**Six-axis robot arm for die-casting cells**

**Who needs it**
- Foundries with cold-chamber machines, where people still spray dies and lift out hot castings by hand.

**What it must do**
- Carry 20 kg at the tool face.
- Reach 1,776 mm from the base's turning axis to the wrist centre.
- Swing at least 150° each way about the base, and tilt the tool at least 100° each way.
- Turn the three main axes at 140°/s, forearm roll and tool tilt at 300°/s, and the tool at 450°/s.
- Repeat within ±0.1 mm.
- Run one casting a minute, two shifts a day.

**Where it works**
- With the tool held straight, the last 600 mm of the arm enters a 200 mm gap between die halves.
- There it meets radiant heat and release spray.
- Protection: IP54.

**What it connects to**
- Floor: four M20 anchors on a 400 mm square.
- Tools: ISO 9409-1-100-6-M8.
- Supply: 380 V three-phase, 7.5 kW, from a separate cabinet.
- Gripper: 6 bar air in an 8 mm hose, 24 V and six signals, available on the arm.

**Handling and service**
- At most 350 kg, and liftable in one piece.
- The wrist can be exchanged in the cell without taking the rest of the arm apart.

**Business**
- 200 arms a year.
- Aim: €9,000 for an arm without its cabinet.
- Patterns, moulds and press tools: €40,000 in all.
- Processes and suppliers are open.

**Design reasoning**

**What the die gap and the reach demand**

Two requirements pull against each other. The front of the arm must be slim and survive heat and spray, and it must carry 20 kg at full stretch. I split the reach into a 220 mm shoulder offset, a 740 mm upper arm, and a forearm whose wrist centre lies 790 mm ahead of the elbow and 205 mm off it: 220 + 740 + √(790² + 205²) = 1,776 mm. The tool face is 200 mm further on. Fully stretched, the payload hangs 1.75 m from the shoulder and asks 20 × 9.81 × 1.75 = 343 N m there, before the arm's own weight.

**Motors at the elbow**

The obvious wrist has its tilt motor beside the joint. A suitable 750 W motor is 165 mm long and its reducer 44 mm. In line they take 209 mm, more than the gap, before any housing. Motors inside the forearm would fit the gap, but would sit in the heat, with leads crossing the roll joint.

So all three wrist motors sit on a plate at the back of the elbow's gearbox, and concentric shafts carry the motion forward. No motor sits in the forearm or the hand, and the robot's own cables turn back over the forearm's root. The price is more gears, and axes that influence each other: rolling the forearm axis also turns the inputs of tilt and tool, which the controller must correct.

**Three shafts in one forearm**

Spur pairs of module 1.5 drive the shafts: 36 to 48 teeth for J4, 40 to 42 for J5, 30 to 37 for J6. The outer tube is Ø45.5 with a 40 mm bore, the middle one Ø25.5 with a 20 mm bore, and the core is just under Ø16. At top speed J4's tube turns at 55 × 80 = 4,400 rpm and J5's at 60 × 81 = 4,860 rpm. Both tubes are therefore ground true to their bores and balanced. An oil-filled bush steadies the core shaft at mid-span.

The front ends are sliding splines with 15 mm engaged. They let the wrist pull off, and take up about 0.3 mm of growth between aluminium forearm and steel shafts (11 × 10⁻⁶ × 560 mm × 50 K).

**A hand that passes the gap**

J4 is a hollow strain wave reducer in the forearm's head, whose crossed roller bearing carries the wrist. For J5 a mitre pair turns the drive into a small cycloidal reducer on one side. J6 passes through a smaller mitre pair, three equal spur gears in the opposite cheek and a second mitre pair to its strain wave reducer. Over the screw heads the hand is 169 mm wide, and 162 mm high.

**Torque, axis by axis**

- **J1:** 3 kW motor, 24 to 80 teeth, then 36.75 to 1. With an estimated 200 kg m² at full reach, the 2,400 N m peak gives 12 rad/s², so 160°/s takes about 0.23 s.
- **J2:** 3 kW and 121 to 1, rated 1,200 N m. The payload takes 343 and the arm's weight an estimated 830, together about 1,170.
- **J3:** 1.5 kW and 121 to 1, rated 600 N m. The payload takes 198 and the 17 kg wrist about 137, which leaves 265 for forearm and housing.
- **J4:** rated 63 N m. With the tool tilted square, the payload takes 39 and the hand about 8.
- **J5:** rated 78 N m against the same 47.
- **J6:** rated 25 N m, enough for 20 kg held 127 mm off its axis.

The reducers, not the motors, set these ratings. Their own main bearings carry the links at J1, J2 and J3, so the upper arm can stand on one side. A fork would need a second bearing in line at each end.

I also weigh a parallel link that brings the elbow drive down to the shoulder. Motor and reducer weigh 17 kg, so it saves at most 17 × 9.81 × 0.74 = 123 N m at J2, and adds a rod and pivots in the spray. Whether J2 can hold the arm without it, and without a balancer, isn't shown yet: the estimate above leaves only about 2%, so the moment must be added up piece by piece before release.

**Castings within the tooling sum**

There are eight large bodies. Permanent moulds would have to cost under €5,000 each to stay within €40,000, with nothing left for anything else. Sand casting with cores suits 200 a year; it asks for 1.2° of draft and 3 mm of stock on machined faces.

Base, drum, turret and upper arm are ductile iron, for stiffness and stop loads. Elbow, forearm, wrist and tilt housing are A356, because their weight acts on J2 at long levers. Covers are 1.2 mm steel, laser-cut, folded and welded, with no press tools. Gears are hobbed from 16MnCr5, case-hardened and ground. Motors, reducers, mitre gears, bearings and seals are bought.

**Stopping the swing**

A steel post on the base meets a block under the turret, which leaves ±170°. J1's peak puts 2,400 / 0.182 = 13.2 kN on the post. With an 82 mm lever its Ø30 section sees about 410 MPa, against a yield of 750. That leaves out the swing's own energy, ½ × 200 × 2.79² = 780 J at full reach. A hard overrun bends the post, which lifts out for replacement; whether it still stops the arm as it bends must be worked out before release. J2 and J3 have polyurethane buffers.

**Getting the cables past the joints**

An outside loop would wind round the base over 340° of swing, so the harness rises through the hollow J1 reducer in a fixed tube with a plastic liner. It twists over 0.52 m: 170 / 0.52 = 327° per metre, for cable rated at 360. From the turret a Ø35 conduit loops past J2, climbs inside the upper arm and loops past J3. As drawn, its clips stand where every bend keeps a radius of at least 105 mm, three diameters; the ends of J2's and J3's travel have still to be worked out. Air and gripper signals end at fittings on the wrist motors' cover.

**Building and servicing it**

The drum, J1 reducer and turret are joined on the bench, then lowered onto the base and screwed from below. J2's reducer and motor follow, then the upper arm, screwed on through its open recess. The long shafts are pressed into their wheels in the open elbow, which is then hung on the arm. The forearm and J4 drive follow. The wrist is built apart and slides onto two splines. The wrist motors and the last covers follow. Each axis has a pair of gauge holes for setting its zero. An M16 eyebolt in the turret lifts the complete robot.

**Check against the brief**

- Payload 20 kg: to be tested. With the load at the tool face J2 has only about 2% in hand, on an estimated arm weight that the first build must confirm. With the tool square, J4's spare 16 N m lets the load's centre lie only about 80 mm beyond the face; longer grippers must carry less.
- Reach: met, 1,776 mm.
- Swing and tilt: met, ±170° and ±120°.
- Speeds: met, 160, 160, 170, 330, 360 and 520°/s, all within the motors' maximum speeds. J3's comes closest, at 170 / 6 × 121 = 3,428 of 3,500 rpm.
- Repeatability: to be tested. J1's gear backlash alone is worth 0.16 / 80 / 36.75 × 1,776 = 0.1 mm in total at the wrist; the other axes' play must be added to it before release.
- Duty: missed, as the elbow's heel has too little in hand against fatigue. The rest is to be tested: J2's peak of 3,000 N m exceeds the 2,450 N m moment rating of J1's bearings, so the controller must limit acceleration at full reach. The reducers' life on this duty has still to be calculated.
- 200 mm gap: met, 169 mm with the tool straight. The hand cannot roll freely in there, as its corners swing about 113 mm from the forearm's axis.
- Heat and spray, IP54: to be tested. The motors are sealed; their covers only keep splashes off.
- Anchors and tool face: met, four Ø22 holes on a 400 mm square, and six M8 on a 100 mm circle.
- Supply: 380 V met; 7.5 kW to be tested on the real cycle, since the motors' ratings add up to 9.4 kW.
- Gripper services: met, at the elbow, by a union for 8 mm hose and an eight-pole socket. The tool's own lines must run forward from there.
- Mass: met by estimate. Adding up the pieces gives about 308 kg, inside the 350 kg limit.
- Lifting in one piece: met, by the eyebolt, which is rated for 700 kg.
- Wrist exchange: met, by twelve M5 screws and two splines with 15 mm engaged; the splines need fresh grease each time.
- Cost and tooling: not costed; quotes for parts and patterns are needed before release. Sand castings, folded covers, stock mitre gears and the absence of second encoders serve it.

Other weak spots remain. J2 and J3 miss a need that the brief leaves unsaid, stops that hold: their buffers stop only a slow overrun. A fast one could break through and strike someone or drop the casting, so before release both axes need stops worked out for full load and speed. That means the energy of the moving arm with its 20 kg, the motor's push until its drive cuts out, and the force that lugs, castings and reducers then bear; it may cost a few degrees of travel. The elbow's heel has an estimated 47 MPa in hard swings, against a fatigue limit near 55. That is a margin of only 1.17 where a crack would drop the forearm, so before release the heel needs a thicker section, worked out afresh and fatigue-tested; its weight comes out of J2's small reserve. Neither change is in the model yet: it still has only the buffers on J2 and J3, and the thinner heel. Some milled edges on turret, elbow and forearm need hand scraping before paint. The gear grinding has still to be proven.

design.py (build123d, millimetres) builds the pieces and their assembly, and ends with product, the parts list, where each made piece names the folder of its shop programs. Its other words: bodies: what moves as one, the first standing still; joins: how the copies of a body hold; joints: a tree, each at 0 in the pose drawn; couples: gears, screws, belts and cables; cables: drawn only; order: each copy with the way it comes from, and how far; show: about six seconds of the product at work; stands: false if it is held, hung or bolted down; mounted: what a wall, door or bench holds; yearly: how many are made in a year; spec: the ratings, loads, sizes and flows of such a product; drives: what moves each axis; tools: tool points with their payload; tolerances: datums, sizes and fits that matter, by piece. Part 1 of 6:

FILE: design.py
"""Six-axis die-casting robot: 20 kg payload, 1776 mm reach to the wrist centre, wrist driven by three concentric shafts."""

import functools
import math
from typing import NamedTuple

from build123d import *


# ---------------------------------------------------------------- axes and pose
SHOULDER_OFFSET = 220  # J1 to J2, forward
SHOULDER_HEIGHT = 445
ARM_LENGTH = 740  # J2 to J3
ELBOW_OFFSET = 205  # J3 to the forearm's axis
FOREARM_LENGTH = 790  # J3 to the wrist centre
TOOL_LENGTH = 200  # wrist centre to the tool face
LEAN = 24.5  # upper arm, back from upright
PITCH = 24  # forearm, above level

X, Y, Z = Vector(1, 0, 0), Vector(0, 1, 0), Vector(0, 0, 1)
FLOOR = Location()
ARM = Pos(-SHOULDER_OFFSET, 0, SHOULDER_HEIGHT) * Rot(0, LEAN, 0)  # z along the upper arm
ELBOW = Pos((ARM * Pos(0, 0, ARM_LENGTH)).position) * Rot(0, PITCH, 0)  # -x toward the tool
FOREARM = ELBOW * Location(Plane((0, 0, ELBOW_OFFSET), Z, -X))  # z toward the tool, x up
WRIST = ELBOW * Pos(-FOREARM_LENGTH, 0, ELBOW_OFFSET)  # -x toward the tool

DRAFT = 1.2  # on castings
STOCK = 3  # left for machining
LEAD = 0.5  # chamfer at seats and spigots
EDGE_BREAK = 0.35  # milled on the castings' cut edges that a hand meets, which are drawn sharp
PRESS = {45: 0.05, 25: 0.035, 15: 0.025}  # interference on the long shafts, by diameter; shaft and hub are both ground
BEARING_FIT = 0.01  # mean interference of a ring that turns with its seat: k5 on a shaft
BOND = 0.02  # least play of a seat that retaining compound fills
SEAL_FIT = 0.2  # a shaft seal is this much larger than its bore
GASKET = 0.5
REAM_STOCK = 0.2
SLIP = 0.04  # play of spigots, taken off the shaft
SLOT_SIDE, SOCKET_SIDE = 0.02, 0.04  # tolerance each way, on the sides of slots that place gears, and of the stop block and its socket
UP = (Align.CENTER, Align.CENTER, Align.MIN)

PITCHES = {3: 0.5, 4: 0.7, 5: 0.8, 6: 1, 8: 1.25, 10: 1.5, 12: 1.75, 16: 2}
TAP_DRILLS = {3: 2.5, 4: 3.3, 5: 4.2, 6: 5, 8: 6.8, 10: 8.5, 12: 10.2, 16: 14}
FINE, PORT_THREAD = {10: 1, 16: 1.5, 40: 1.5}, 12  # pitches of plugs and glands; how deep their ports are tapped at most
GROOVES = {1.5: (2, 1.2), 2: (3, 1.5)}  # width and depth, by the O-ring's cord
CLEAR = {3: 3.4, 4: 4.5, 5: 5.5, 6: 6.6, 8: 9, 10: 11, 12: 13.5}
HEADS = {3: (5.5, 2.5), 4: (7, 3), 5: (8.5, 4), 6: (10, 5), 8: (13, 6), 10: (16, 8), 12: (18, 10)}  # diameter, key


# ---------------------------------------------------------------- features that recur
class Holes(NamedTuple):
    """Like holes: their mouths, the way out of the metal, size and depth from the mouth."""
    name: str
    spots: list
    way: Vector
    d: float
    depth: float
    kind: str = "drill"  # through; or ream (blind), ream full (to the drill's point), ream through, tap (blind), tap through, port (through, with a fine thread at its mouth)
    sink: tuple = None  # counterbore or spot face: diameter, depth


class Bore(NamedTuple):
    """A stepped bore: (diameter, depth from the mouth), widest first; a third entry marks a seat, which has a lead-in."""
    name: str
    mouth: tuple
    way: Vector
    steps: list


class Groove(NamedTuple):
    """An O-ring and its groove: in a face, or round a spigot if it has a root diameter."""
    centre: tuple
    way: Vector
    bore: float
    cord: float
    root: float = None


def across(way):
    """The two directions from which angles round an axis count."""
    return (Z, Y) if abs(way.X) > 0.99 else (X, Z) if abs(way.Y) > 0.99 else (X, Y) if abs(way.Z) > 0.99 else (Y, way.cross(Y)) if abs(way.Y) < 0.01 else (Z, way.cross(Z))


def facing(at, way, turn=0):
    """A place whose z is way and whose x lies at an angle round it."""
    u, v = across(way)
    return Location(Plane(at, u * math.cos(math.radians(turn)) + v * math.sin(math.radians(turn)), way))


def polar(centre, way, radius, angles):
    return [(facing(centre, way, a) * Pos(radius, 0, 0)).position for a in angles]


def circle_of(centre, way, d, count, start=0):
    return polar(centre, way, d / 2, [start + 360 * k / count for k in range(count)])


def clusters(centre, way, rows, start):
    """Three like groups of screws, on the posts of a reducer's carrier; rows are (radius, angles)."""
    return [p for k in range(3) for radius, angles in rows for p in polar(centre, way, radius, [start + 120 * k + a for a in angles])]


def outline(points):
    """A polygon of (x, y) or (x, y, corner radius)."""
    with BuildSketch() as sketch:
        Polygon(*[p[:2] for p in points], align=None)
        for x, y, *radius in points:
            if radius:
                fillet(sketch.vertices().sort_by_distance((x, y, 0))[0], radius[0])
    return sketch.sketch


def oblong(x0, x1, y0, y1, radius=0):
    return [(x, y, radius) if radius else (x, y) for x, y in ((x0, y0), (x1, y0), (x1, y1), (x0, y1))]


def dowel_slot(x, y, d, along_x, play=1):
    """It locates a dowel across the line of centres only."""
    dx, dy = d / 2 + play * along_x, d / 2 + play * (not along_x)
    return oblong(x - dx, x + dx, y - dy, y + dy, d / 2 - 0.001)


def disc(x, y, radius):
    with BuildSketch() as sketch:
        with Locations((x, y)):
            Circle(radius)
    return sketch.sketch


def chamfered(points):
    """The corners of a turned outline of (diameter, z) or (diameter, z, chamfer), as (radius, z)."""
    corners, out = [Vector(p[0] / 2, p[1]) for p in points], []
    for k, point in enumerate(points):
        here, sides = corners[k], (corners[k - 1], corners[(k + 1) % len(points)])
        out += [here + (side - here).normalized() * point[2] for side in sides] if len(point) > 2 else [here]
    return [(p.X, p.Y) for p in out]


def section(points, place=FLOOR):
    """The half section of a round piece, to revolve about the z of place."""
    return outline(chamfered(points)).moved(place * Location(Plane.XZ))


def turned(points, place=FLOOR):
    with BuildPart() as body:
        revolve(section(points, place), Axis(place.position, Plane(place).z_dir))
    return body.part


def side_view(sketch, y):
    return sketch.moved(Location(Plane.XZ.offset(-y)))


def drawn(sketch, near, far, parting=0, edge=0):
    """A side view (x, z) drawn out of the sand both ways along y, with draft from the parting and rounded ends."""
    with BuildPart() as body:
        face = side_view(sketch, parting).face()
        if near < parting:
            extrude(face, parting - near, taper=DRAFT)
        if far > parting:
            extrude(-face, far - parting, taper=DRAFT)
        if edge:
            ends = [f for f in body.faces().filter_by(Plane.XZ) if abs(f.center().Y - parting) > 1]
            fillet([e for f in ends for e in f.edges()], edge)
    return body.part


def ridged(d, z0, z1, place=FLOOR):
    """A cast disc that is parted through its axis, at x = 0 of place: both its faces fall away from there."""
    r = d / 2 + 1
    fall = r * math.tan(math.radians(DRAFT))
    with BuildPart() as body:
        add(prism(outline([(0, z0), (r, z0 + fall), (r, z1 - fall), (0, z1), (-r, z1 - fall), (-r, z0 + fall)]), Plane.XZ.offset(-r), 2 * r))
        add(turned([(0, z0 - 1), (d, z0 - 1), (d, z1 + 1), (0, z1 + 1)]), mode=Mode.INTERSECT)
    return body.part.moved(place)


def prism(sketch, plane, length):
    with BuildPart() as body:
        extrude(sketch.moved(Location(plane)), length, dir=plane.z_dir)
    return body.part


def block(x0, x1, y0, y1, z0, z1):
    return prism(outline(oblong(x0, x1, y0, y1)), Plane.XY.offset(z0), z1 - z0)


def bore_section(bore, over):
    points, top = [(0, over)], over
    for k, (d, depth, *seat) in enumerate(bore.steps):
        lip = -bore.steps[k - 1][1] if k else 0
        points += [(d + 2 * LEAD, top)] * (k == 0) + [(d + 2 * LEAD, lip), (d, lip - LEAD)] if seat else [(d, top)]
        points.append((d, -depth))
        top = -depth
    return [*points, (0, top)]


def cut_bores(*bores, over=8):
    for bore in bores:
        add(turned(bore_section(bore, over), facing(bore.mouth, bore.way)), mode=Mode.SUBTRACT)


def cut_holes(*sets):
    """Threads are plain at the major diameter; the tap drill runs three pitches past a blind one."""
    for holes in sets:
        points = [(0, 6), (holes.sink[0], 6), (holes.sink[0], -holes.sink[1]), (holes.d, -holes.sink[1])] if holes.sink else [(0, 1), (holes.d, 1)]
        points.append((holes.d, -min(holes.depth, PORT_THREAD) if holes.kind == "port" else -holes.depth))
        if holes.kind == "port" and holes.depth > PORT_THREAD:
            points += [(holes.d - FINE[holes.d], -PORT_THREAD), (holes.d - FINE[holes.d], -holes.depth)]
        if holes.kind == "tap":
            points += [(TAP_DRILLS[holes.d], -holes.depth), (TAP_DRILLS[holes.d], -holes.depth - 3 * PITCHES[holes.d])]
        if holes.kind == "ream":
            points += [(holes.d - REAM_STOCK, -holes.depth), (holes.d - REAM_STOCK, -holes.depth - 1)]
        cutter = turned([*points, (0, points[-1][1])])
        with Locations(*[facing(spot, holes.way) for spot in holes.spots]):
            add(cutter, mode=Mode.SUBTRACT)


def cut_groove(groove):
    (width, depth), mean = GROOVES[groove.cord], groove.bore + groove.cord
    sides = (groove.root, groove.root + 3 * depth, -width / 2, width / 2) if groove.root else (mean - width, mean + width, -depth, 1)
    add(turned(oblong(*sides), facing(groove.centre, groove.way)), mode=Mode.SUBTRACT)


PORT_RING = (10, 2)  # O-ring where a grease port crosses a joint face


def ring_seat(spot, way):
    bore, cord = PORT_RING
    return Bore("O-ring seat", spot, way, [(bore + 2 * cord, GROOVES[cord][1])])


def journal(d):
    return round(d + BEARING_FIT, 3)


def ring_bore(d):
    """A thin bearing whose rings both turn is tight on its shaft only, or it would lose its play; its outer ring is bonded."""
    return round(d + BOND, 3)


def hub_bore(d):
    return round(journal(d) - PRESS[d], 3)


def make_flat(outside, thick, holes=(), windows=()):
    """Cut from sheet; holes are (centre, diameter)."""
    with BuildPart() as flat:
        with BuildSketch():
            add(outline(outside))
            for window in windows:
                add(outline(window), mode=Mode.SUBTRACT)
            for centre, d in holes:
                with Locations(centre):
                    Circle(d / 2, mode=Mode.SUBTRACT)
        extrude(amount=thick, dir=Z)
    return flat.part


KEY = (3, 10, 1.8, 1.4)  # DIN 6885 A on the 10 mm seats of the small mitre gears: width, length, depth in the shaft and in the hub


def key_seat(d, z):
    """Cuts a shaft's keyway on +x."""
    with BuildSketch(mode=Mode.PRIVATE) as slot:
        SlotOverall(KEY[1], KEY[0])
    add(prism(slot.sketch, Plane((d / 2 - KEY[2], 0, z), Z, X), KEY[0]), mode=Mode.SUBTRACT)


SPLINE_TEETH, SPLINE_WIDTH, SPLINE_HIGH = 4, 6, 1  # straight-sided splines, which slide and centre on the ground outside; the socket's teeth
SPLINE_LENGTH, SPLINE_ENGAGED, SPLINE_PLAY = 18, 15, 0.06


def spline_pilot(d):
    """The bore that a socket is broached from."""
    return d - 2 * SPLINE_HIGH


def spline_floor(d):
    """From a shaft's axis to the floor of its grooves."""
    return round(math.sqrt(spline_pilot(d) ** 2 - SPLINE_WIDTH ** 2) / 2 - 0.2, 1)


def cut_spline(d, end):
    """The grooves in a shaft's upper end."""
    with BuildSketch(mode=Mode.PRIVATE) as slot:
        SlotCenterToCenter(2 * SPLINE_LENGTH, SPLINE_WIDTH)
    groove = prism(slot.sketch, Plane((spline_floor(d), 0, end), Z, X), SPLINE_WIDTH)
    with PolarLocations(0, SPLINE_TEETH):
        add(groove, mode=Mode.SUBTRACT)


def cut_spline_socket(d, z0):
    with BuildSketch(mode=Mode.PRIVATE) as broach:
        Circle(d / 2)
        with PolarLocations(d / 2, SPLINE_TEETH):
            Rectangle(4 * SPLINE_HIGH, SPLINE_WIDTH - SPLINE_PLAY, mode=Mode.SUBTRACT)
    add(prism(broach.sketch, Plane.XY.offset(z0), SPLINE_LENGTH), mode=Mode.SUBTRACT)


class Dowel(NamedTuple):
    """It clocks a joint that a spigot centres: it is tight in one piece, and stands in a radial slot of the other."""
    d: int
    length: int
    proud: float
    radius: float
    angle: float


def dowel_hole(dowel, centre, way):
    return Holes("Dowel", polar(centre, way, dowel.radius, [dowel.angle]), way, dowel.d, dowel.length - dowel.proud + 1, "ream")


class Slot(NamedTuple):
    plane: Plane  # on its mouth
    outline: list
    depth: float


def slot_for(dowel, centre, way):
    return Slot(Plane(facing(centre, way, dowel.angle)), dowel_slot(dowel.radius, 0, dowel.d, True), dowel.proud + 1)


def cut_slot(slot):
    add(prism(outline(slot.outline), slot.plane.offset(-slot.depth), slot.depth), mode=Mode.SUBTRACT)


# Each axis has a reamed hole in both its links. A gauge fits the two at once at the axis's zero, where its encoder is set
def zero_hole(centre, axis, radius, angle, d, depth, kind="ream full"):
    way = Plane(facing(centre, axis, angle)).x_dir
    return Holes("Zero hole", [Vector(centre) + way * radius], way, d, depth, kind)


def keyway(bore, width, depth, z0, z1):
    """Cuts a hub's keyway on +x."""
    add(block(0, bore / 2 + depth, -width / 2, width / 2, z0, z1), mode=Mode.SUBTRACT)


# ---------------------------------------------------------------- gears
class Gear(NamedTuple):
    module: float
    teeth: int
    z0: float = 0  # where the teeth begin and end along the piece
    z1: float = 0

    @property
    def pitch(self):
        return self.module * self.teeth

    @property
    def tip(self):
        return self.module * (self.teeth + 2)


BACKLASH = 0.08  # thinning of each tooth
GEAR_QUALITY = 5  # DIN 3962: the flanks are ground after hardening
PRESSURE_ANGLE = 20


def flank(module, teeth):
    """One side of an involute tooth, root to tip, as (radius, angle from the tooth's middle)."""
    pitch, angle = module * teeth / 2, math.radians(PRESSURE_ANGLE)
    base, root, tip = pitch * math.cos(angle), pitch - 1.25 * module, pitch + module
    roll = lambda r: math.acos(min(1, base / r))
    half = lambda r: (math.pi * module / 2 - BACKLASH) / (2 * pitch) + math.tan(angle) - angle - math.tan(roll(r)) + roll(r)
    return [(r, half(r)) for r in (root + (tip - root) * k / 5 for k in range(6))]


def toothed(gear):
    """A spur gear's outline, with a tooth on +x."""
    side, step = flank(gear.module, gear.teeth), 2 * math.pi / gear.teeth
    at = lambda r, a: (r * math.cos(a), r * math.sin(a))
    edges = []
    for k in range(gear.teeth):
        rise, fall = [at(r, k * step - a) for r, a in side], [at(r, k * step + a) for r, a in side[::-1]]
        edges += [Edge.make_spline([Vector(p) for p in rise]), Edge.make_three_point_arc(rise[-1], at(side[-1][0], k * step), fall[0]),
                  Edge.make_spline([Vector(p) for p in fall]), Edge.make_line(fall[-1], at(side[0][0], (k + 1) * step - side[0][1]))]
    return Face(Wire(edges))


def cut_teeth(gear):
    """Cuts the gaps into a blank of the gear's tip diameter."""
    gaps = Face(Wire.make_circle(gear.tip / 2 + 2), [toothed(gear).outer_wire()])
    extrude(gaps.moved(Pos(0, 0, gear.z0)), gear.z1 - gear.z0, dir=Z, mode=Mode.SUBTRACT)


def centres(a, b):
    return (a.pitch + b.pitch) / 2


# ---------------------------------------------------------------- bought units
class Motor(NamedTuple):
    """An AC servo motor: its flange face lies on z = 0 and the shaft points to +z."""
    name: str
    size: float
    lengths: tuple  # stator housing, brake, encoder
    flange: float
    pilot: tuple  # diameter, height
    circle: float
    screw: int
    shaft: tuple  # diameter, length, tapped end
    key: tuple  # width, keyway depth in the hub
    grams: tuple  # housing, rotor, brake, encoder
    leads: int  # the plugs face the flange (1) or the rear (-1)


MAIN_MOTOR = Motor("AC servo motor 3 kW, 14.3 N m, 2000 rpm (3500 at most), 380 V, flange 130, with oil seal, brake 20 N m, thermal protector and multi-turn absolute encoder",
                   130, (150, 50, 35), 12, (110, 5), 145, 8, (22, 55, 8), (6, 2.8), (6600, 3100, 2000, 300), 1)
ELBOW_MOTOR = Motor("AC servo motor 1.5 kW, 7.2 N m, 2000 rpm (3500 at most), 380 V, flange 130, with brake 12 N m, thermal protector and multi-turn absolute encoder",
                    130, (105, 50, 35), 12, (110, 5), 145, 8, (22, 55, 8), (6, 2.8), (4300, 2100, 1800, 300), -1)
WRIST_MOTOR = Motor("AC servo motor 750 W, 2.4 N m, 3000 rpm (6000 at most), 380 V, flange 80, with oil seal, brake 3.2 N m, thermal protector and multi-turn absolute encoder",
                    80, (100, 38, 27), 8, (70, 3), 90, 6, (19, 35, 6), (6, 2.8), (1650, 800, 600, 110), -1)
FLANGE_MOTOR = Motor("AC servo motor 400 W, 1.27 N m, 3000 rpm (6000 at most), 380 V, flange 60, with oil seal, brake 1.5 N m, thermal protector and multi-turn absolute encoder",
                     60, (88, 35, 27), 7, (50, 3), 70, 5, (14, 30, 5), (5, 2.3), (950, 420, 340, 70), -1)
SHAFT_SHOULDER = 5  # a motor's pinion seats this far from its flange
MOTOR_CORD = 1.5  # O-ring in a motor's flange


def motor_outline(motor):
    """Square, with the corners cut back so that a driver reaches the flange screws."""
    with BuildSketch() as sketch:
        Rectangle(motor.size, motor.size)
        Rectangle(*[motor.circle - HEADS[motor.screw][0] - 3] * 2, rotation=45, mode=Mode.INTERSECT)
    return sketch.sketch


def motor_plugs(motor):
    """Where the power lead (with the brake's cores) and the encoder lead leave their plugs, and the plugs' diameter."""
    d, stator, brake = round(0.17 * motor.size), *motor.lengths[:2]
    out, long = motor.size / 2 + d / 2 + 3, 1.4 * d * motor.leads
    return Vector(out, -0.6 * d, -stator + d + long), Vector(out, 0.6 * d, -stator - brake - d / 2 - 2 + long), d


def add_plug(motor, mouth, d, foot):
    place = facing(mouth, Z * -motor.leads)
    add(turned([(0, 0), (d, 0, 1), (d, 1.9 * d, 2), (0, 1.9 * d)], place))
    add(turned([(0, 0), (0.8 * d, 0), (0.8 * d, mouth.X - foot), (0, mouth.X - foot)], facing((foot, mouth.Y, mouth.Z - 1.4 * d * motor.leads), X)))


@functools.cache
def make_motor_housing(motor):
    stator, (pilot, high), shaft = motor.lengths[0], motor.pilot, motor.shaft[0]
    with BuildPart() as housing:
        extrude(outline(oblong(*[-motor.size / 2, motor.size / 2] * 2, motor.size / 14)), -motor.flange)
        extrude(motor_outline(motor), -stator)
        revolve(section([(0, 0), (pilot - SLIP, 0), (pilot - SLIP, high, LEAD), (0.5 * pilot, high), (0.5 * pilot, high - 1), (0, high - 1)]), Axis.Z)
        cut_holes(Holes("Flange holes", circle_of((0, 0, 0), Z, motor.circle, 4, 45), Z, CLEAR[motor.screw], motor.flange))
        groove = pilot + 3
        add(turned([(groove - 0.5, 0), (groove + 3.5, 0), (groove + 3.5, -0.8 * MOTOR_CORD), (groove - 0.5, -0.8 * MOTOR_CORD)]), mode=Mode.SUBTRACT)
        gap = 0.6 * motor.size + 1
        add(turned([(0, 9), (shaft + 5.1, 9), (shaft + 5.1, -0.2 * stator), (gap, -0.2 * stator), (gap, -0.85 * stator), (shaft + 0.1, -0.85 * stator), (shaft + 0.1, -stator), (0, -stator)]), mode=Mode.SUBTRACT)
        add_plug(motor, motor_plugs(motor)[0], motor_plugs(motor)[2], motor.size / 2 - 8)
    return housing.part


@functools.cache
def make_motor_rotor(motor):
    (stator, brake, _), (d, length, thread), (key, deep) = motor.lengths, motor.shaft, motor.key
    core, front, rear = 0.6 * motor.size, -0.2 * stator - 0.1, -0.85 * stator + 0.1
    with BuildPart() as rotor:
        revolve(section([(0, length), (d - 0.02, length, LEAD), (d - 0.02, SHAFT_SHOULDER), (d + 5, SHAFT_SHOULDER), (d + 5, front), (core, front), (core, rear), (d, rear), (d, -stator - brake), (0, -stator - brake)]), Axis.Z)
        with BuildSketch(Plane.YZ):
            with Locations((0, (length + SHAFT_SHOULDER) / 2)):
                SlotOverall(length - SHAFT_SHOULDER - 4, key - 0.02, rotation=90)
        extrude(amount=d / 2 + deep - 0.3)
        cut_holes(motor_end_thread(motor))
    return rotor.part


def motor_end_thread(motor):
    return Holes("Shaft end", [Vector(0, 0, motor.shaft[1])], Z, motor.shaft[2], 3 * motor.shaft[2], "tap")


@functools.cache
def make_motor_brake(motor):
    stator, length, _ = motor.lengths
    with BuildPart() as brake:
        extrude(motor_outline(motor).moved(Pos(0, 0, -stator)), -length)
        chamfer([e for f in brake.faces().filter_by(Plane.XY) for e in f.edges()], 1)
        Hole(motor.shaft[0] / 2 + 0.05)
    return brake.part


@functools.cache
def make_motor_encoder(motor):
    top, length, d = -sum(motor.lengths[:2]), motor.lengths[2], 0.8 * motor.size
    with BuildPart() as encoder:
        revolve(section([(0, top - 1), (motor.shaft[0] + 2, top - 1), (motor.shaft[0] + 2, top), (d, top), (d, top - length, 4), (0, top - length)]), Axis.Z)
        add_plug(motor, motor_plugs(motor)[1], motor_plugs(motor)[2], 0.3 * motor.size)
    return encoder.part


class Cycloid(NamedTuple):
    """A cycloidal reducer with its own main bearings and output seal: the output face lies on z = 0 and looks up."""
    name: str
    ratio: float
    length: float
    carrier: float
    body: float
    flange: tuple  # diameter, from and to below the output face
    bolts: tuple  # circle, count, thread
    nose: float  # the carrier stands this far out of the case
    bore: float  # round the input shaft
    ring_at: float  # O-ring in the seated body, below the output face
    grams: tuple  # case, carrier, input


J1_REDUCER = Cycloid("hollow cycloidal reducer 100C, 36.75 to 1, 980 N m, with two angular contact main bearings, moment 2450 N m, and a hollow input gear on its lower ball bearing", 36.75, 71, 176, 199, (250, 25, 45), (233, 14, 10), 7, 95, 16, (5800, 8900, 2200))
J2_REDUCER = Cycloid("cycloidal reducer 125, 121 to 1, 1225 N m, with two angular contact main bearings, moment 3430 N m", 121, 85, 172, 190, (226, 49, 67), (208, 16, 10), 23, 41, 77, (3900, 11500, 500))
J3_REDUCER = Cycloid("cycloidal reducer 60, 121 to 1, 600 N m, with two angular contact main bearings, moment 2000 N m", 121, 70, 132, 152, (183, 42, 58), (168, 16, 8), 20, 41, 65, (2500, 5600, 450))
J5_REDUCER = Cycloid("cycloidal reducer 8, 81 to 1, 78 N m, with two angular contact main bearings, moment 215 N m, and an input shaft on two ball bearings of its own", 81, 44, 86, 103, (122, 14, 26), (113, 8, 5), 5, 30, 36, (950, 1500, 220))
REDUCER_CORD = 2.5
INPUT_DEPTH, INPUT_LIP = 12, 6  # the input shaft lies between these, from the carrier's two faces
INPUT_TOP = -INPUT_DEPTH - 0.2


@functools.cache
def make_cycloid_case(unit):
    body, (flange, top, under), (circle, count, thread) = unit.body - SLIP, unit.flange, unit.bolts
    groove, wide = unit.body - 1.6 * REDUCER_CORD, 0.68 * REDUCER_CORD
    outer = [(body, -unit.nose, LEAD), (body, -top), (flange, -top, LEAD), (flange, -under, LEAD), (body, -under), (body, -unit.length, LEAD)]
    with BuildPart() as case:
        revolve(section([(unit.carrier + 0.6, -unit.nose), *outer, (unit.carrier + 0.6, -unit.length)]), Axis.Z)
        add(turned([(d, z - unit.ring_at) for d, z in ((groove, wide), (body + 1, wide), (body + 1, -wide), (groove, -wide))]), mode=Mode.SUBTRACT)
        cut_holes(Holes("Case bolts", circle_of((0, 0, -top), Z, circle, count), Z, CLEAR[thread], under - top))
    return case.part


def make_cycloid_carrier(unit, holes, bore):
    """Carrier with discs, cranks and main bearings; bore runs from the output face to the input shaft."""
    with BuildPart() as carrier:
        revolve(section([(bore, 0), (unit.carrier - SLIP, 0, LEAD), (unit.carrier - SLIP, -unit.length, LEAD), (unit.bore - 0.6, -unit.length),
                         (unit.bore - 0.6, INPUT_LIP - unit.length), (unit.bore + 4.4, INPUT_LIP - unit.length), (unit.bore + 4.4, -INPUT_DEPTH), (bore, -INPUT_DEPTH)]), Axis.Z)
        cut_holes(*holes)
    return carrier.part


def input_journal(unit, bore, d):
    """The part of an input shaft that runs in the carrier; it comes out at diameter d."""
    low = INPUT_LIP + 0.2 - unit.length
    return [(bore, INPUT_TOP), (unit.bore + 4, INPUT_TOP), (unit.bore + 4, low), (d, low)]


# The input gears of J2 and J3 come loose with their reducers. Each is drawn against its motor shaft's shoulder by a bolt in the shaft's end, on a bonded seal,
# and goes in with the motor. The bolt's 25 kN hold 45 N m by friction, so that the key bears none of the 25 N m that reverse at J2
INPUT_TIP = (28, 26)  # the toothed tip: diameter, length
DRAW_BOLT, DRAW_SEAT, DRAW_SEAL = MAIN_MOTOR.shaft[2], (15, 10), (8.7, 14, 1)  # thread; its counterbore; its seal


def make_cycloid_input(unit, motor_face):
    """Bored and keyed for the motor whose flange lies motor_face below the output; a long cone leads it through the lip seal."""
    (d, length, _), (tip, teeth), land = MAIN_MOTOR.shaft, INPUT_TIP, unit.bore - 1
    end, floor, step = -motor_face + SHAFT_SHOULDER, -motor_face + length + 2, INPUT_TOP - teeth
    with BuildPart() as shaft:
        revolve(section([(0, INPUT_TOP), (tip, INPUT_TOP, 1), (tip, step), (land - 4, step), (land, step - 5), (land, end, 1.5), (d, end, LEAD), (d, floor), (0, floor)]), Axis.Z)
        keyway(d, *MAIN_MOTOR.key, end, floor)
        cut_holes(Holes("Draw bolt", [Vector(0, 0, INPUT_TOP)], Z, CLEAR[DRAW_BOLT], INPUT_TOP - floor, sink=DRAW_SEAT))
    return shaft.part


class Wave(NamedTuple):
    """A closed strain wave reducer with a crossed roller bearing: its flange seats on z = 0, the output looks up."""
    name: str
    ratio: float
    flange: tuple  # diameter, thickness
    bolts: tuple  # circle, count, thread
    body: tuple  # diameter, depth below the seat
    output: tuple  # diameter, height, circle, count
    shaft: tuple  # bore, diameter, length
    end: tuple  # input end: diameter, circle of six M3
    grams: tuple


J4_REDUCER = Wave("strain wave reducer size 25, 80 to 1, 63 N m, closed unit with hollow input shaft 29 and crossed roller bearing", 80, (115, 9), (102, 12, 4), (90, 27.5), (76, 21, 57, 12), (29, 35, 55.5), (42, 35.5), (1428, 420, 200))
J6_REDUCER = Wave("strain wave reducer size 20, 50 to 1, 25 N m, closed unit with hollow input shaft 21 and crossed roller bearing", 50, (95, 8), (84, 12, 3), (74, 25.5), (62, 19, 46, 8), (21, 26, 51.5), (34, 27.5), (938, 276, 120))
WAVE_PILOT = 3  # the output's rim centres what it carries
WAVE_JOURNAL = (6, 2.2, 8)


def wave_input_end(unit):
    return unit.output[1] + 1 - unit.shaft[2]


def wave_output_threads(unit):
    return Holes("Output", circle_of((0, 0, unit.output[1]), Z, *unit.output[2:]), Z, 4, 8, "tap through")


def wave_input_threads(unit):
    return Holes("Input", circle_of((0, 0, wave_input_end(unit)), Z, unit.end[1], 6), -Z, 3, 5.5, "tap through")


def make_wave_housing(unit):
    (flange, thick), (body, depth), (output, high, *_), shaft = unit.flange, unit.body, unit.output, unit.shaft[1] + 0.9
    top, body = high - WAVE_PILOT - 1, body - SLIP
    with BuildPart() as housing:
        revolve(section([(shaft, -depth), (body, -depth, 0.8), (body, 0), (flange - SLIP, 0), (flange - SLIP, thick, LEAD), (body, thick), (body, top, 0.8), (output + 0.9, top), (output + 0.9, 2), (shaft, 2)]), Axis.Z)
        cut_holes(Holes("Flange", circle_of((0, 0, thick), Z, *unit.bolts[:2]), Z, unit.bolts[2] + 0.5, thick))
    return housing.part


def make_wave_output(unit):
    (d, high, *_), shaft, (more, _, top) = unit.output, unit.shaft[1] + 0.9, WAVE_JOURNAL
    with BuildPart() as output:
        revolve(section([(shaft + more, 2.3), (d - SLIP, 2.3, LEAD), (d - SLIP, high, LEAD), (shaft, high), (shaft, top + 0.2), (shaft + more, top + 0.2)]), Axis.Z)
        cut_holes(wave_output_threads(unit))
    return output.part


def make_wave_input(unit):
    (bore, d, length), low, collar = unit.shaft, wave_input_end(unit), -unit.body[1] - 0.4
    with BuildPart() as shaft:
        revolve(section([(bore, low), (unit.end[0] - SLIP, low, LEAD), (unit.end[0] - SLIP, collar), (d, collar), (d, low + length, LEAD), (bore, low + length)]), Axis.Z)
        revolve(section(oblong(bore, d + WAVE_JOURNAL[0], *WAVE_JOURNAL[1:])), Axis.Z)
        cut_holes(wave_input_threads(unit))
    return shaft.part


class Mitre(NamedTuple):
    """A hardened stock mitre gear: the cone's apex is the origin, the hub lies toward +z and a tooth on +x."""
    gear: Gear
    face: float
    bore: float
    hub: float
    nose: float  # bears on its shim
    back: float  # mounting distance
    grub: tuple = None  # set screw in the hub: thread, length, z; the others have a keyway

    @property
    def seat(self):
        """The shoulder or the bearing's inner ring, behind the shim."""
        return self.back + MITRE_SHIM

    @property
    def shim(self):
        return self.bore + 0.1, self.nose, MITRE_SHIM


LARGE_MITRE = Mitre(Gear(2, 25), 9, 25, 36, 28.6, 35, (4, 5, 31))
SMALL_MITRE = Mitre(Gear(1.5, 20), 6, 10, 16, 12.8, 25)
MITRE_SHIM = 1  # each gear has its own, picked from 0.5 to 1.5 in steps of 0.05 once its seat is gauged from the crossing axis
MITRE_KEY_AT = 19
MITRE_PRESS = 0.01  # their bores are finished this much under size


def mitre_front(mitre):
    """From the apex to the face inside the teeth."""
    cone = mitre.gear.pitch / math.sqrt(2)
    return math.ceil((cone + 1.25 * mitre.gear.module) / math.sqrt(2) * (cone - mitre.face) / cone)


def mitre_thread(mitre):
    return Holes("Set screw", [Vector(mitre.hub / 2, 0, mitre.grub[2])], X, mitre.grub[0], (mitre.hub - mitre.bore) / 2 + 0.5, "tap through")


@functools.cache
def make_mitre_gear(mitre):
    module, teeth, half = mitre.gear.module, mitre.gear.teeth, math.sqrt(0.5)
    cone = module * teeth * half
    small, side = (cone - mitre.face) / cone, flank(module, teeth / half)
    on_cone = lambda high, wide, size: Vector((cone + high) * half, wide, (cone - high) * half) * size
    shape = [(r * math.cos(a) - cone, r * math.sin(a)) for r, a in side]
    shape = [(shape[0][0] - 0.4, shape[0][1]), *shape]
    shape = [(h, -w) for h, w in shape] + shape[::-1]
    root = lambda size, under=0: (2 * on_cone(-1.25 * module - under, 0, size).X, on_cone(-1.25 * module - under, 0, size).Z)
    front, heel = mitre_front(mitre), root(1.01, 2)
    with BuildPart() as gear:
        revolve(section([(mitre.bore - MITRE_PRESS, front, 0.3), (root(small)[0] - 2, front), root(small * 0.99), root(1.01), heel, (mitre.hub, heel[1]), (mitre.hub, mitre.back - 1),
                         (mitre.nose, mitre.back - 1), (mitre.nose, mitre.back), (mitre.bore - MITRE_PRESS, mitre.back, 0.3)]), Axis.Z)
        tooth = Solid.make_loft([Wire.make_polygon([on_cone(h, w, size) for h, w in shape]) for size in (1, small)], ruled=True)
        with PolarLocations(0, teeth):
            add(tooth)
        if mitre.grub:
            cut_holes(mitre_thread(mitre)._replace(depth=mitre.hub / 2))
        else:
            keyway(mitre.bore, KEY[0], KEY[3], 0, mitre.back)
    return gear.part


BEARINGS = {"6800": (10, 19, 5), "6900": (10, 22, 6), "6802": (15, 24, 5), "6805": (25, 37, 7), "6808": (40, 52, 7), "6809": (45, 58, 7), "6814": (70, 90, 10)}


@functools.cache
def make_bearing_ring(number, outer, balls):
    """Where only the balls keep a ring in place, their row is drawn as a ridge on the inner ring, in the outer ring's groove"""
    bore, outside, width = BEARINGS[number]
    split_at, race = (bore + share * (outside - bore) for share in (0.32, 0.68))
    with BuildPart() as ring:
        if outer:
            revolve(section([(split_at + 0.5, 0), (outside, 0, 0.3), (outside, width, 0.3), (split_at + 0.5, width)]), Axis.Z)
        else:
            revolve(section([(bore, 0, 0.3), (split_at, 0), (split_at, width), (bore, width, 0.3)]), Axis.Z)
        if balls:
            play = 0.2 * outer
            revolve(section(oblong(split_at, race + 2 * play, 0.3 * width - play, 0.7 * width + play)), Axis.Z, mode=Mode.SUBTRACT if outer else Mode.ADD)
    return ring.part


@functools.cache
def make_shaft_seal(d, outside, width):
    """The air side lies on z = 0; the lip is drawn as it sits on the shaft."""
    room = outside + SEAL_FIT - d
    case = [(0.93, 0), (1, 0.1), (1, 0.9), (0.93, 1), (0.76, 1), (0.72, 0.95), (0.72, 0.28)]
    lip = [(0.3, 0.28), (0.25, 0.42), (0.36, 0.6), (0.36, 0.88), (0.3, 0.95), (0.23, 0.95), (0, 0.72), (0.205, 0.28), (0.22, 0)]
    with BuildPart() as seal:
        revolve(section([(d + a * room, b * width) for a, b in case] + [(d + 2 * a * width, b * width) for a, b in lip]), Axis.Z)
    return seal.part


@functools.cache
def make_o_ring(bore, cord):
    with BuildPart() as ring:
        Torus((bore + cord) / 2, cord / 2)
    return ring.part


@functools.cache
def make_screw(standard, d, length):
    """ISO 4762 cap screw or ISO 7380 button screw."""
    head, key = HEADS[d]
    high = d if standard == "ISO4762" else 0.55 * d
    shank = [(0, -length), (d, -length, min(0.6, 0.12 * d)), (d, 0)]
    with BuildPart() as screw:
        if standard == "ISO4762":
            revolve(section([*shank, (head, 0), (head, high, 0.1 * d), (0, high)]), Axis.Z)
        else:
            head, key = {4: (7.6, 2.5), 5: (9.5, 3), 6: (10.5, 4)}[d]
            revolve(section([*shank, (head, 0), (head, 0.15 * high), (0.9 * head, 0.4 * high), (0.7 * head, 0.75 * high), (0.42 * head, high), (0, high)]), Axis.Z)
        with BuildSketch(Plane.XY.offset(high)):
            RegularPolygon(key / 2, 6, major_radius=False)
        extrude(amount=-0.55 * high, mode=Mode.SUBTRACT)
    return screw.part


@functools.cache
def make_set_screw(d, length):
    """ISO 4026."""
    with BuildPart() as screw:
        revolve(section([(0, -length), (d, -length, 0.15 * d), (d, 0), (0, 0)]), Axis.Z)
        with BuildSketch():
            RegularPolygon(d / 4, 6, major_radius=False)
        extrude(amount=-0.4 * length, mode=Mode.SUBTRACT)
    return screw.part


@functools.cache
def make_ring(bore, outside, thick):
    """Washer, shim or sleeve."""
    with BuildPart() as ring:
        Cylinder(outside / 2, thick, align=UP)
        Hole(bore / 2)
    return ring.part


SNAP_RING = (54.6, 59.2, 1.5)  # SB 58 in its groove: bore, outside, thickness


def make_snap_ring():
    with BuildPart() as ring:
        add(make_ring(*SNAP_RING))
        add(block(0, SNAP_RING[1], -3, 3, 0, SNAP_RING[2]), mode=Mode.SUBTRACT)
    return ring.part


CIRCLIP, CIRCLIP_GROOVE = (22, 1), (23, 1.1)  # DIN 472: bore, thickness; its groove: diameter, width
CIRCLIP_BAND, CIRCLIP_LUG, CIRCLIP_GAP, CIRCLIP_HOLE = 2.5, 4.2, 5.1, 2


def make_circlip():
    """As it lies in its groove; it thins toward its lugs."""
    r, lug = CIRCLIP_GROOVE[0] / 2, CIRCLIP_GAP / 2 + 2 * CIRCLIP_HOLE
    with BuildPart() as ring:
        with BuildSketch():
            Circle(r + 1)
            with Locations((0.2 * CIRCLIP_BAND, 0)):
                Circle(r - 0.8 * CIRCLIP_BAND, mode=Mode.SUBTRACT)
            add(outline(oblong(r - CIRCLIP_LUG, r, -lug, lug)))
            with Locations((r - CIRCLIP_LUG + 0.7 * CIRCLIP_HOLE, 0)):
                Rectangle(r, CIRCLIP_GAP, mode=Mode.SUBTRACT)
                with GridLocations(0, CIRCLIP_GAP + 1.6 * CIRCLIP_HOLE, 1, 2):
                    Circle(CIRCLIP_HOLE / 2, mode=Mode.SUBTRACT)
            Circle(r, mode=Mode.INTERSECT)
        extrude(amount=CIRCLIP[1])
    return ring.part


@functools.cache
def make_dowel(d, length):
    with BuildPart() as pin:
        revolve(section([(0, 0), (d, 0, d / 10), (d, length, d / 10), (0, length)]), Axis.Z)
    return pin.part


def make_screw_plug():
    """DIN 906, M10 x 1: it seals in its taper thread, which is drawn parallel"""
    with BuildPart() as plug:
        revolve(section([(0, -8), (10, -8, 0.6), (10, 0, 0.6), (0, 0)]), Axis.Z)
        with BuildSketch():
            RegularPolygon(2.5, 6, major_radius=False)
        extrude(amount=-4, mode=Mode.SUBTRACT)
    return plug.part


def hexagon(flats, z0, z1):
    with BuildPart() as body:
        revolve(section([(0, z0), (1.18 * flats, z0, 0.05 * flats), (1.18 * flats, z1, 0.05 * flats), (0, z1)]), Axis.Z)
        with BuildSketch(Plane.XY.offset(z0)):
            RegularPolygon(flats / 2, 6, major_radius=False)
        extrude(amount=z1 - z0, mode=Mode.INTERSECT)
    return body.part


def make_nut(thread, flats, high):
    with BuildPart() as nut:
        add(hexagon(flats, 0, high))
        Hole(thread / 2)
    return nut.part


def make_lock_nut():
    """ISO 7040, M6."""
    with BuildPart() as nut:
        add(hexagon(10, 0, 5.2))
        revolve(section([(0, 5.2), (9.4, 5.2), (8, 7), (0, 7)]), Axis.Z)
        Hole(3)
    return nut.part


def make_clinch_nut():
    """M4."""
    with BuildPart() as nut:
        revolve(section([(4, -0.9), (CLINCH_HOLE, -0.9), (CLINCH_HOLE, 0), (7.9, 0), (7.9, 2), (4, 2)]), Axis.Z)
    return nut.part


CLINCH_HOLE = 5.4
GLAND, GLAND_CUT, GLAND_SCREWS = (147, 58, 17), (112, 36), (130, 32)  # split cable gland frame, over the cut-out of a connector of size 24B
GLAND_HOLES = Holes("Gland screws", [Vector(a * GLAND_SCREWS[0] / 2, b * GLAND_SCREWS[1] / 2, GLAND[2]) for a in (-1, 1) for b in (-1, 1)], Z, CLEAR[5], GLAND[2])


def make_split_gland():
    """Both halves and their slit rubber inserts are drawn as one, open"""
    long, wide, high = GLAND
    with BuildPart() as gland:
        extrude(outline(oblong(-long / 2, long / 2, -wide / 2, wide / 2, 5)), high, dir=Z)
        for d, at, _ in HARNESS.values():
            with Locations((*at, high)):
                Box(18, 18, 2, mode=Mode.SUBTRACT)
                Hole(d / 2 + 0.2)
        cut_holes(GLAND_HOLES)
    return gland.part


PANEL_THREAD, PANEL_HOLE, PANEL_NUT = 16, 16.2, (19, 2.8)  # M16 x 1.5; flats and height of the nut; the fittings' own sealing rings are left out
AIR_UNION = [(8.2, -20), (14, -20), (14, -17), (16, -17), (16, 0), (21, 0, LEAD), (21, 6, LEAD), (15, 6), (15, 17, 1), (8.2, 17)]
TOOL_SOCKET = [(0, -15), (16, -15, LEAD), (16, 0), (20, 0), (20, 4, 0.4), (12, 4), (12, -5), (8.4, -5), (8.4, 3.5), (0, 3.5)]  # shell, insert and contacts as one
VENT = [(8, -10), (16, -10, LEAD), (16, 0), (21, 0), (21, 7, 2), (0, 7), (0, 3), (8, 3)]


def make_panel_fitting(profile):
    with BuildPart() as fitting:
        revolve(section(profile), Axis.Z)
    return fitting.part


LUG_PALM, LUG_TUBE, LUG_END, LUG_WASHER = 1.7, 5.5, 18, (6.4, 11, 0.7)


def make_earth_lug():
    """The wire leaves along +x."""
    with BuildPart() as lug:
        extrude(outline([(-5, -5, 4.9), (11, -5, 3), (11, 5, 3), (-5, 5, 4.9)]), LUG_PALM, dir=Z)
        Hole(3.2)
        add(turned([(0, 0), (LUG_TUBE, 0, 1), (LUG_TUBE, 10), (4.2, 10), (4.2, 2), (0, 2)], facing((LUG_END - 10, 0, LUG_TUBE / 2 + 0.1), X)))
    return lug.part


EARTH_STUD, EARTH_NUT = (12, 2, 12), (10, 5.2)  # M6: flange, its thickness, length of the thread; flats, height


def make_earth_stud():
    flange, thick, length = EARTH_STUD
    return turned([(0, 0), (flange, 0), (flange, thick), (6, thick), (6, thick + length, 0.6), (0, thick + length)])


def make_key():
    with BuildPart() as key:
        with BuildSketch():
            SlotOverall(KEY[1], KEY[0])
        extrude(amount=KEY[0])
        chamfer([e for f in key.faces().filter_by(Plane.XY) for e in f.edges()], 0.2)
    return key.part


def standoff_threads(d, length, stud):
    ends = [Holes("Top", [Vector(0, 0, length)], Z, d, 10, "tap through")]
    return ends if stud else [*ends, Holes("Foot", [Vector(0, 0, 0)], -Z, d, 10, "tap through")]


@functools.cache
def make_standoff(d, length, stud, flats):
    with BuildPart() as post:
        revolve(section([(0, 0), (1.18 * flats, 0, 0.08 * flats), (1.18 * flats, length, 0.08 * flats), (0, length)]), Axis.Z)
        with BuildSketch():
            RegularPolygon(flats / 2, 6, major_radius=False, rotation=30)
        extrude(amount=length, mode=Mode.INTERSECT)
        if stud:
            revolve(section([(0, 0), (d, 0), (d, -stud, 0.4), (0, -stud)]), Axis.Z)
        cut_holes(*standoff_threads(d, length, stud))
    return post.part


BUFFER = (25, 20, 5)  # polyurethane: diameter, height, floor under its screw


def make_buffer():
    d, high, floor = BUFFER
    with BuildPart() as pad:
        revolve(section([(CLEAR[6], 0), (d, 0), (d, high, 2), (11, high), (11, floor), (CLEAR[6], floor)]), Axis.Z)
    return pad.part


@functools.cache
def make_grommet(hole, bore):
    """The sheet's outer face lies on z = 0."""
    rim, lip = hole + 6, 2
    with BuildPart() as grommet:
        revolve(section([(bore, lip, 0.6), (rim, lip, 1), (rim, 0), (hole, 0), (hole, -SHEET), (hole + 3, -SHEET), (hole + 3, -SHEET - 0.6), (hole - 1, -SHEET - lip), (bore, -SHEET - lip, 0.6)]), Axis.Z)
    return grommet.part


CONDUIT = 35
CONDUIT_THREAD, CONDUIT_HOLE, CONDUIT_NUT = 40, 40.3, (46, 5)  # its glands, M40 x 1.5; flats and height of the nut
CONDUIT_INSIDE, CONDUIT_OUTSIDE = 10, 12  # a gland's length each way from the sheet's outer face


def make_conduit_gland():
    """A ring of claws in its mouth locks in a corrugation of the conduit; its sealing rings are left out"""
    body, claws = CONDUIT_NUT[0] - 3, CONDUIT_OUTSIDE - 6
    with BuildPart() as gland:
        add(hexagon(CONDUIT_NUT[0], 0, 6))
        revolve(section([(0, -CONDUIT_INSIDE), (CONDUIT_THREAD, -CONDUIT_INSIDE, LEAD), (CONDUIT_THREAD, 0), (body, 0), (body, CONDUIT_OUTSIDE, 1.5), (0, CONDUIT_OUTSIDE)]), Axis.Z)
        Hole(CONDUIT / 2)
        revolve(section([(CONDUIT, claws), (CONDUIT - 1.5, claws), (CONDUIT, claws + 2)]), Axis.Z)
    return gland.part


CLIP_WIDTH, CLIP_BAND, CLIP_LINER = 15, 1, 1.8
CLIP_SCREW, CLIP_END, CLIP_SEAT = 27, 34.5, 2.2  # from the conduit's axis; the screw's seat above the foot
CLIP_AXIS = CONDUIT / 2 + CLIP_LINER + CLIP_BAND

def make_clip_band():
    r, bend, upper = CLIP_AXIS - CLIP_BAND / 2, 2, CLIP_SEAT - CLIP_BAND / 2
    fall = math.asin((CLIP_AXIS - upper - bend) / (r + bend))
    knee, degrees = (r + bend) * math.cos(fall), math.degrees(fall)
    with BuildPart() as band:
        with BuildLine(Plane.XZ) as path:
            Line((CLIP_END, CLIP_BAND / 2), (0, CLIP_BAND / 2))
            CenterArc((0, CLIP_AXIS), r, -90, -270 - degrees)
            CenterArc((knee, upper + bend), bend, 180 - degrees, 90 + degrees)
            Line((knee, upper), (CLIP_END, upper))
        with BuildSketch(Plane((CLIP_END, 0, CLIP_BAND / 2), Y, -X)):
            Rectangle(CLIP_WIDTH, CLIP_BAND)
        sweep(path=path.line)
        with Locations((CLIP_SCREW, 0)):
            Cylinder(3.2, 10, mode=Mode.SUBTRACT)
        fillet(band.edges().filter_by(Axis.Z).group_by(Axis.X)[-1], 0.4 * CLIP_WIDTH)
    return band.part


def make_clip_liner():
    with BuildPart() as liner:
        with BuildSketch(Plane.YZ) as channel:
            with Locations((0, (CLIP_BAND + CLIP_LINER - 0.8) / 2)):
                Rectangle(CLIP_WIDTH + 2.4, CLIP_BAND + CLIP_LINER + 0.8)
            with Locations((0, CLIP_BAND / 2)):
                Rectangle(CLIP_WIDTH + 0.1, CLIP_BAND + 0.1, mode=Mode.SUBTRACT)
            with Locations((0, -0.5)):
                Rectangle(CLIP_WIDTH - 4, 1.2, mode=Mode.SUBTRACT)
        extrude(amount=11.4)
        revolve(channel.sketch, axis=Axis((0, 0, CLIP_AXIS), Y), revolution_arc=308)
        split(bisect_by=Plane.XY)
    return liner.part


SOCKET = (140, 43, 28)  # heavy-duty bulkhead housing, size 24B, with its insert
SOCKET_SCREWS, SOCKET_CUT = (130, 32), (108, 35)
SOCKET_THREADS = Holes("Flange", [Vector(a * SOCKET_SCREWS[0] / 2, b * SOCKET_SCREWS[1] / 2, 0) for a in (-1, 1) for b in (-1, 1)], -Z, 4, 10, "tap through")


@functools.cache
def make_socket():
    """Both inserts are drawn with the same rows of contacts"""
    long, wide, high = SOCKET
    with BuildPart() as socket:
        extrude(outline(oblong(-long / 2, long / 2, -wide / 2, wide / 2, 4)), 10)
        extrude(outline(oblong(-60, 60, -wide / 2, wide / 2, 5)), high)
        extrude(outline(oblong(-52, 52, -16.5, 16.5, 2)), -14)  # the insert's terminals
        extrude(outline(oblong(-55, 55, -17.5, 17.5, 3)).moved(Pos(0, 0, high)), -8, mode=Mode.SUBTRACT)
        with BuildSketch(Plane.XY.offset(high - 8)):
            with GridLocations(8, 14, 12, 2):
                Rectangle(3.5, 3.5)
        extrude(amount=-6, mode=Mode.SUBTRACT)
        with Locations(*[(a * 40, b * (wide / 2 + 2), high - 8) for a in (-1, 1) for b in (-1, 1)]):  # pegs for the hood's latches
            Cylinder(3, 5, rotation=(90, 0, 0))
        cut_holes(SOCKET_THREADS)
    return socket.part


# ---------------------------------------------------------------- sheet covers
SHEET = 1.2
BEND = 1.2  # inner radius
SEAM = 0.15  # left at the corners for the weld
BRUSHED = 0.25  # what the deburring brush takes off the cut edges
COVER_PLAY = 0.6  # a side, round the spigots that the covers slip over: a welded box holds its width to 0.5, and its powder takes 0.07
INSIDE = SHEET + COVER_PLAY


class Shell(NamedTuple):
    """Half of a box cover, welded to its mate: a channel whose back lies on z = 0, with a flap across it at y = 0."""
    place: Location
    width: float
    legs: tuple  # (length, angle of the bend) at x = 0 and at x = width
    depth: float
    holes: list  # (point on the outer face, diameter or (long, wide))
    flaps: int = 1
    notch: tuple = None  # cut from the open end: from this y, across the back to this x, down the first leg to this length


def shell(corners, along, depth, holes=(), flaps=1, notch=None):
    """From the four corners of its closed end, in its link's coordinates, and the way to its open end."""
    a, b, c, d = (Vector(p) for p in corners)
    if (c - b).cross(along).dot(a - b) < 0:
        a, b, c, d = d, c, b, a
    plane = Plane(b, (c - b).normalized(), (c - b).cross(along).normalized())
    legs = ((a - b).length, (b - c).get_angle(a - b)), ((d - c).length, (c - b).get_angle(d - c))
    return Shell(Location(plane), (c - b).length, legs, depth, [(plane.to_local_coords(Vector(p)), size) for p, size in holes], flaps, notch)


def setback(angle, thick=SHEET, radius=BEND):
    return (radius + thick) * math.tan(math.radians(angle) / 2)


def leg_frame(half, side):
    """z = 0 is the leg's outer face, x runs up it from the corner and z points inward."""
    angle = math.radians(half.legs[side][1])
    sign = 1 if side else -1
    return Plane((half.width * side, 0, 0), (sign * math.cos(angle), 0, math.sin(angle)), (-sign * math.sin(angle), 0, math.cos(angle)))


def leg_length(half, side):
    """A leg that leans out ends short, so that its square edge stays clear of the other half."""
    frames = [leg_frame(half, s) for s in (0, 1)]
    first, second = (frame.origin + frame.x_dir * length for frame, (length, _) in zip(frames, half.legs))
    up = (second - first).cross(Y)
    return half.legs[side][0] - SHEET * max(0, frames[side].z_dir.dot(up) / frames[side].x_dir.dot(up))


def flap_outline(half):
    """The flap beyond its bend as (x, z), inside both legs."""
    sides = []
    for side, (length, angle) in enumerate(half.legs):
        frame = leg_frame(half, side)
        inner = frame.origin + frame.z_dir * (SHEET + SEAM)
        at = lambda z: (inner.X + (z - inner.Z) * frame.x_dir.X / frame.x_dir.Z, z)
        sides.append((at(BEND + SHEET), inner, frame.x_dir, frame.origin + frame.x_dir * length))
    rim = (sides[1][3] - sides[0][3]).normalized()
    tops = [inner + way * ((tip - inner).cross(rim).Y / way.cross(rim).Y) for _, inner, way, tip in sides]
    return [sides[0][0], sides[1][0], (tops[1].X, tops[1].Z), (tops[0].X, tops[0].Z)]


def face_of(half, point):
    """Which face a hole lies in: 0 or 1 for the legs, "flap" or "back"."""
    return next((s for s in (0, 1) if abs(leg_frame(half, s).to_local_coords(point).Z) < 0.01), "back" if abs(point.Z) < 0.01 else "flap")


def bend_zone(angle, thick=SHEET, radius=BEND):
    """The section of a bend that starts at the origin along +x and turns toward +y."""
    with BuildSketch() as zone:
        with BuildLine():
            outer = CenterArc((0, radius + thick), radius + thick, -90, angle)
            inner = CenterArc((0, radius + thick), radius, -90, angle)
            Line(outer @ 0, inner @ 0)
            Line(outer @ 1, inner @ 1)
        make_face()
    return zone.sketch


def panel(sketch, plane, *folds):
    """A flat of a cover, with its cut edges broken on both sides; folds are points on the sides where a bend follows."""
    with BuildPart() as flat:
        extrude(sketch, SHEET, dir=Z)
        rims = [rim for z in (0, SHEET) for rim in flat.edges().filter_by_position(Axis.Z, z - 0.01, z + 0.01) if all(rim.distance_to((*fold, z)) > 0.01 for fold in folds)]
        if rims:
            chamfer(rims, BRUSHED)
    return flat.part.moved(Location(plane))


def make_shell(half):
    edge, backs = BEND + SHEET, [setback(angle) for _, angle in half.legs]
    last, last_leg = half.depth - edge * (half.flaps - 1), half.depth - (SHEET + SEAM) * (half.flaps - 1)
    wide = half.width - sum(backs)
    back = outline(oblong(backs[0], half.width - backs[1], edge, last))
    legs = [outline(oblong(backs[side], leg_length(half, side), *sorted((sign * (SHEET + SEAM), sign * last_leg)))) for side, sign in enumerate((-1, 1))]
    if half.notch:
        start, across_back, down_leg = half.notch
        back -= outline(oblong(0, across_back, start, half.depth))
        legs[0] -= outline(oblong(0, down_leg, -half.depth, -start))
    flap_folds = [(half.width / 2, y) for y in (edge, last)[:half.flaps]]
    with BuildPart() as cover:
        add(panel(back, Plane.XY, (backs[0], 2 * edge), (half.width - backs[1], 2 * edge), *flap_folds))
        add(prism(bend_zone(half.legs[0][1]), Plane((backs[0], edge, 0), -X, Y), (half.notch[0] if half.notch else last) - edge))
        add(prism(bend_zone(half.legs[1][1]), Plane((half.width - backs[1], last, 0), X, -Y), last - edge))
        for side, sign in enumerate((-1, 1)):
            add(panel(legs[side], leg_frame(half, side), (backs[side], 2 * sign * edge)))
        add(prism(bend_zone(90), Plane((half.width - backs[1], edge, 0), -Y, -X), wide))
        add(panel(outline(flap_outline(half)), Plane.XZ.offset(-SHEET), flap_folds[0]))
        if half.flaps == 2:
            add(prism(bend_zone(90), Plane((backs[0], last, 0), Y, X), wide))
            add(panel(outline(flap_outline(half)), Plane.XZ.offset(-half.depth), flap_folds[0]))
        for point, size in half.holes:
            face = face_of(half, point)
            way = Z if face == "back" else Y if face == "flap" else leg_frame(half, face).z_dir
            with Locations(facing(point, way)):
                if isinstance(size, tuple):
                    Box(*size, 4 * SHEET, mode=Mode.SUBTRACT)
                else:
                    Cylinder(size / 2, 4 * SHEET, mode=Mode.SUBTRACT)
    return cover.part


def cover_taps(name, screws, thread, depth, kind="tap"):
    """The tapped holes under a cover's screws, which are (point on the cover's outer face, way out)."""
    return [Holes(name, [Vector(point) - way * INSIDE], way, thread, depth, kind) for point, way in screws]


def drilled(screws, thread):
    return [(point, CLEAR[thread]) for point, _ in screws]


TRUNK_PORT, LEAD_PORT = (42, 35), (32, 19)  # grommets: hole, bore; those of the leads are slit, and go in after the plugs have passed

FOAM, FOAM_SQUEEZE = 3, 1  # gaskets of closed-cell EPDM

# Hatches: one in the connector box for the batteries and the sockets' terminals, one in the wrist motors' cover for their in-line plugs
HATCH = (124, 134)  # height, width
HATCH_SCREWS = [(side * 77, high * 55) for side in (-1, 1) for high in (-1, 1)]
HATCH_LID = (oblong(-86, 86, -72, 72, 6), 2, [(spot, CLEAR[4]) for spot in HATCH_SCREWS])
HATCH_GASKET = (HATCH_LID[0], FOAM, HATCH_LID[2], [oblong(-HATCH[1] / 2, HATCH[1] / 2, -HATCH[0] / 2, HATCH[0] / 2, 2)])


def make_hatch_lid():
    return make_flat(*HATCH_LID)


def make_hatch_gasket():
    return make_flat(*HATCH_GASKET)


def hatch_holes(place, screws=HATCH_SCREWS):
    return [(place.position, HATCH), *[((place * Pos(*spot)).position, CLINCH_HOLE) for spot in screws]]


class Bracket(NamedTuple):
    """An angle of plate: the arm lies on z = 0 along +x, the foot stands on x = 0."""
    place: Location
    arm: tuple  # length, from y, to y
    foot: tuple  # height, from y, to y
    clip: tuple  # the hole for the clip's screw: x, y
    screws: list  # in the foot: y, z


BRACKET_SHEET = 4


def make_bracket(bracket):
    (length, y0, y1), (high, f0, f1), edge = bracket.arm, bracket.foot, 2 * BRACKET_SHEET
    with BuildPart() as angle:
        extrude(outline([(edge, y0), (length, y0, 5), (length, y1, 5), (edge, y1)]), BRACKET_SHEET, dir=Z)
        add(prism(bend_zone(90, BRACKET_SHEET, BRACKET_SHEET), Plane((edge, y0, 0), -X, Y), y1 - y0))
        add(prism(outline([(f0, edge), (f1, edge), (f1, high, 5), (f0, high, 5)]), Plane.YZ, BRACKET_SHEET))
        cut_holes(Holes("Foot", [Vector(0, *p) for p in bracket.screws], -X, CLEAR[6], BRACKET_SHEET), Holes("Clip", [Vector(*bracket.clip, 0)], -Z, CLEAR[6], BRACKET_SHEET))
    return angle.part


def bracket_taps(bracket, depth, kind):
    return Holes("Bracket", [(bracket.place * Pos(0, *p)).position for p in bracket.screws], Plane(bracket.place).x_dir, 6, depth, kind)


# ---------------------------------------------------------------- base
PLATE, PLATE_HIGH, PLATE_CORNER = 480, 28, 34
FIELD, FIELD_HIGH = 448, 22  # sunk inside the plate's rim
RELIEF = (330, 25, 6)  # under three edges, between the feet at the corners: length, depth, height
ANCHORS = 400  # M20, on a square
DOME = [(208, PLATE_HIGH), (174, 72), (132, 109)]  # radius, height: foot, middle, top
NECK, NECK_TOP = 196, 170
NECK_ROOF = 140  # underside of the wall that carries J1
J1_FACE = 165  # the reducer's output face
DUCT_HALF, DUCT_TOP, DUCT_ROOF = 66, 105, 90
DUCT_WAY, TOWER_WALL = 57, 12  # half the duct's width inside; the tower's wall at its foot
TOWER_FRONT, TOWER_BACK, TOWER_HALF, TOWER_TOP = 170, 305, 127, 238
TOWER_NICHE = (205, 88)  # its deepest x, half its width
POST_X, POST_FOOT, POST_SHANK, POST_SOCKET = 182, 136, 36, 56  # J1's stop post
POST_CORE = POST_SHANK - 2 * STOCK  # its socket as cast
TUBE_SEAT, TUBE_D, TUBE_BORE, TUBE_SCREWS = 62, 60, 52, (78, 4, 45)  # cable tube
J1_OUTPUT = (142, 9)  # circle and count of M12
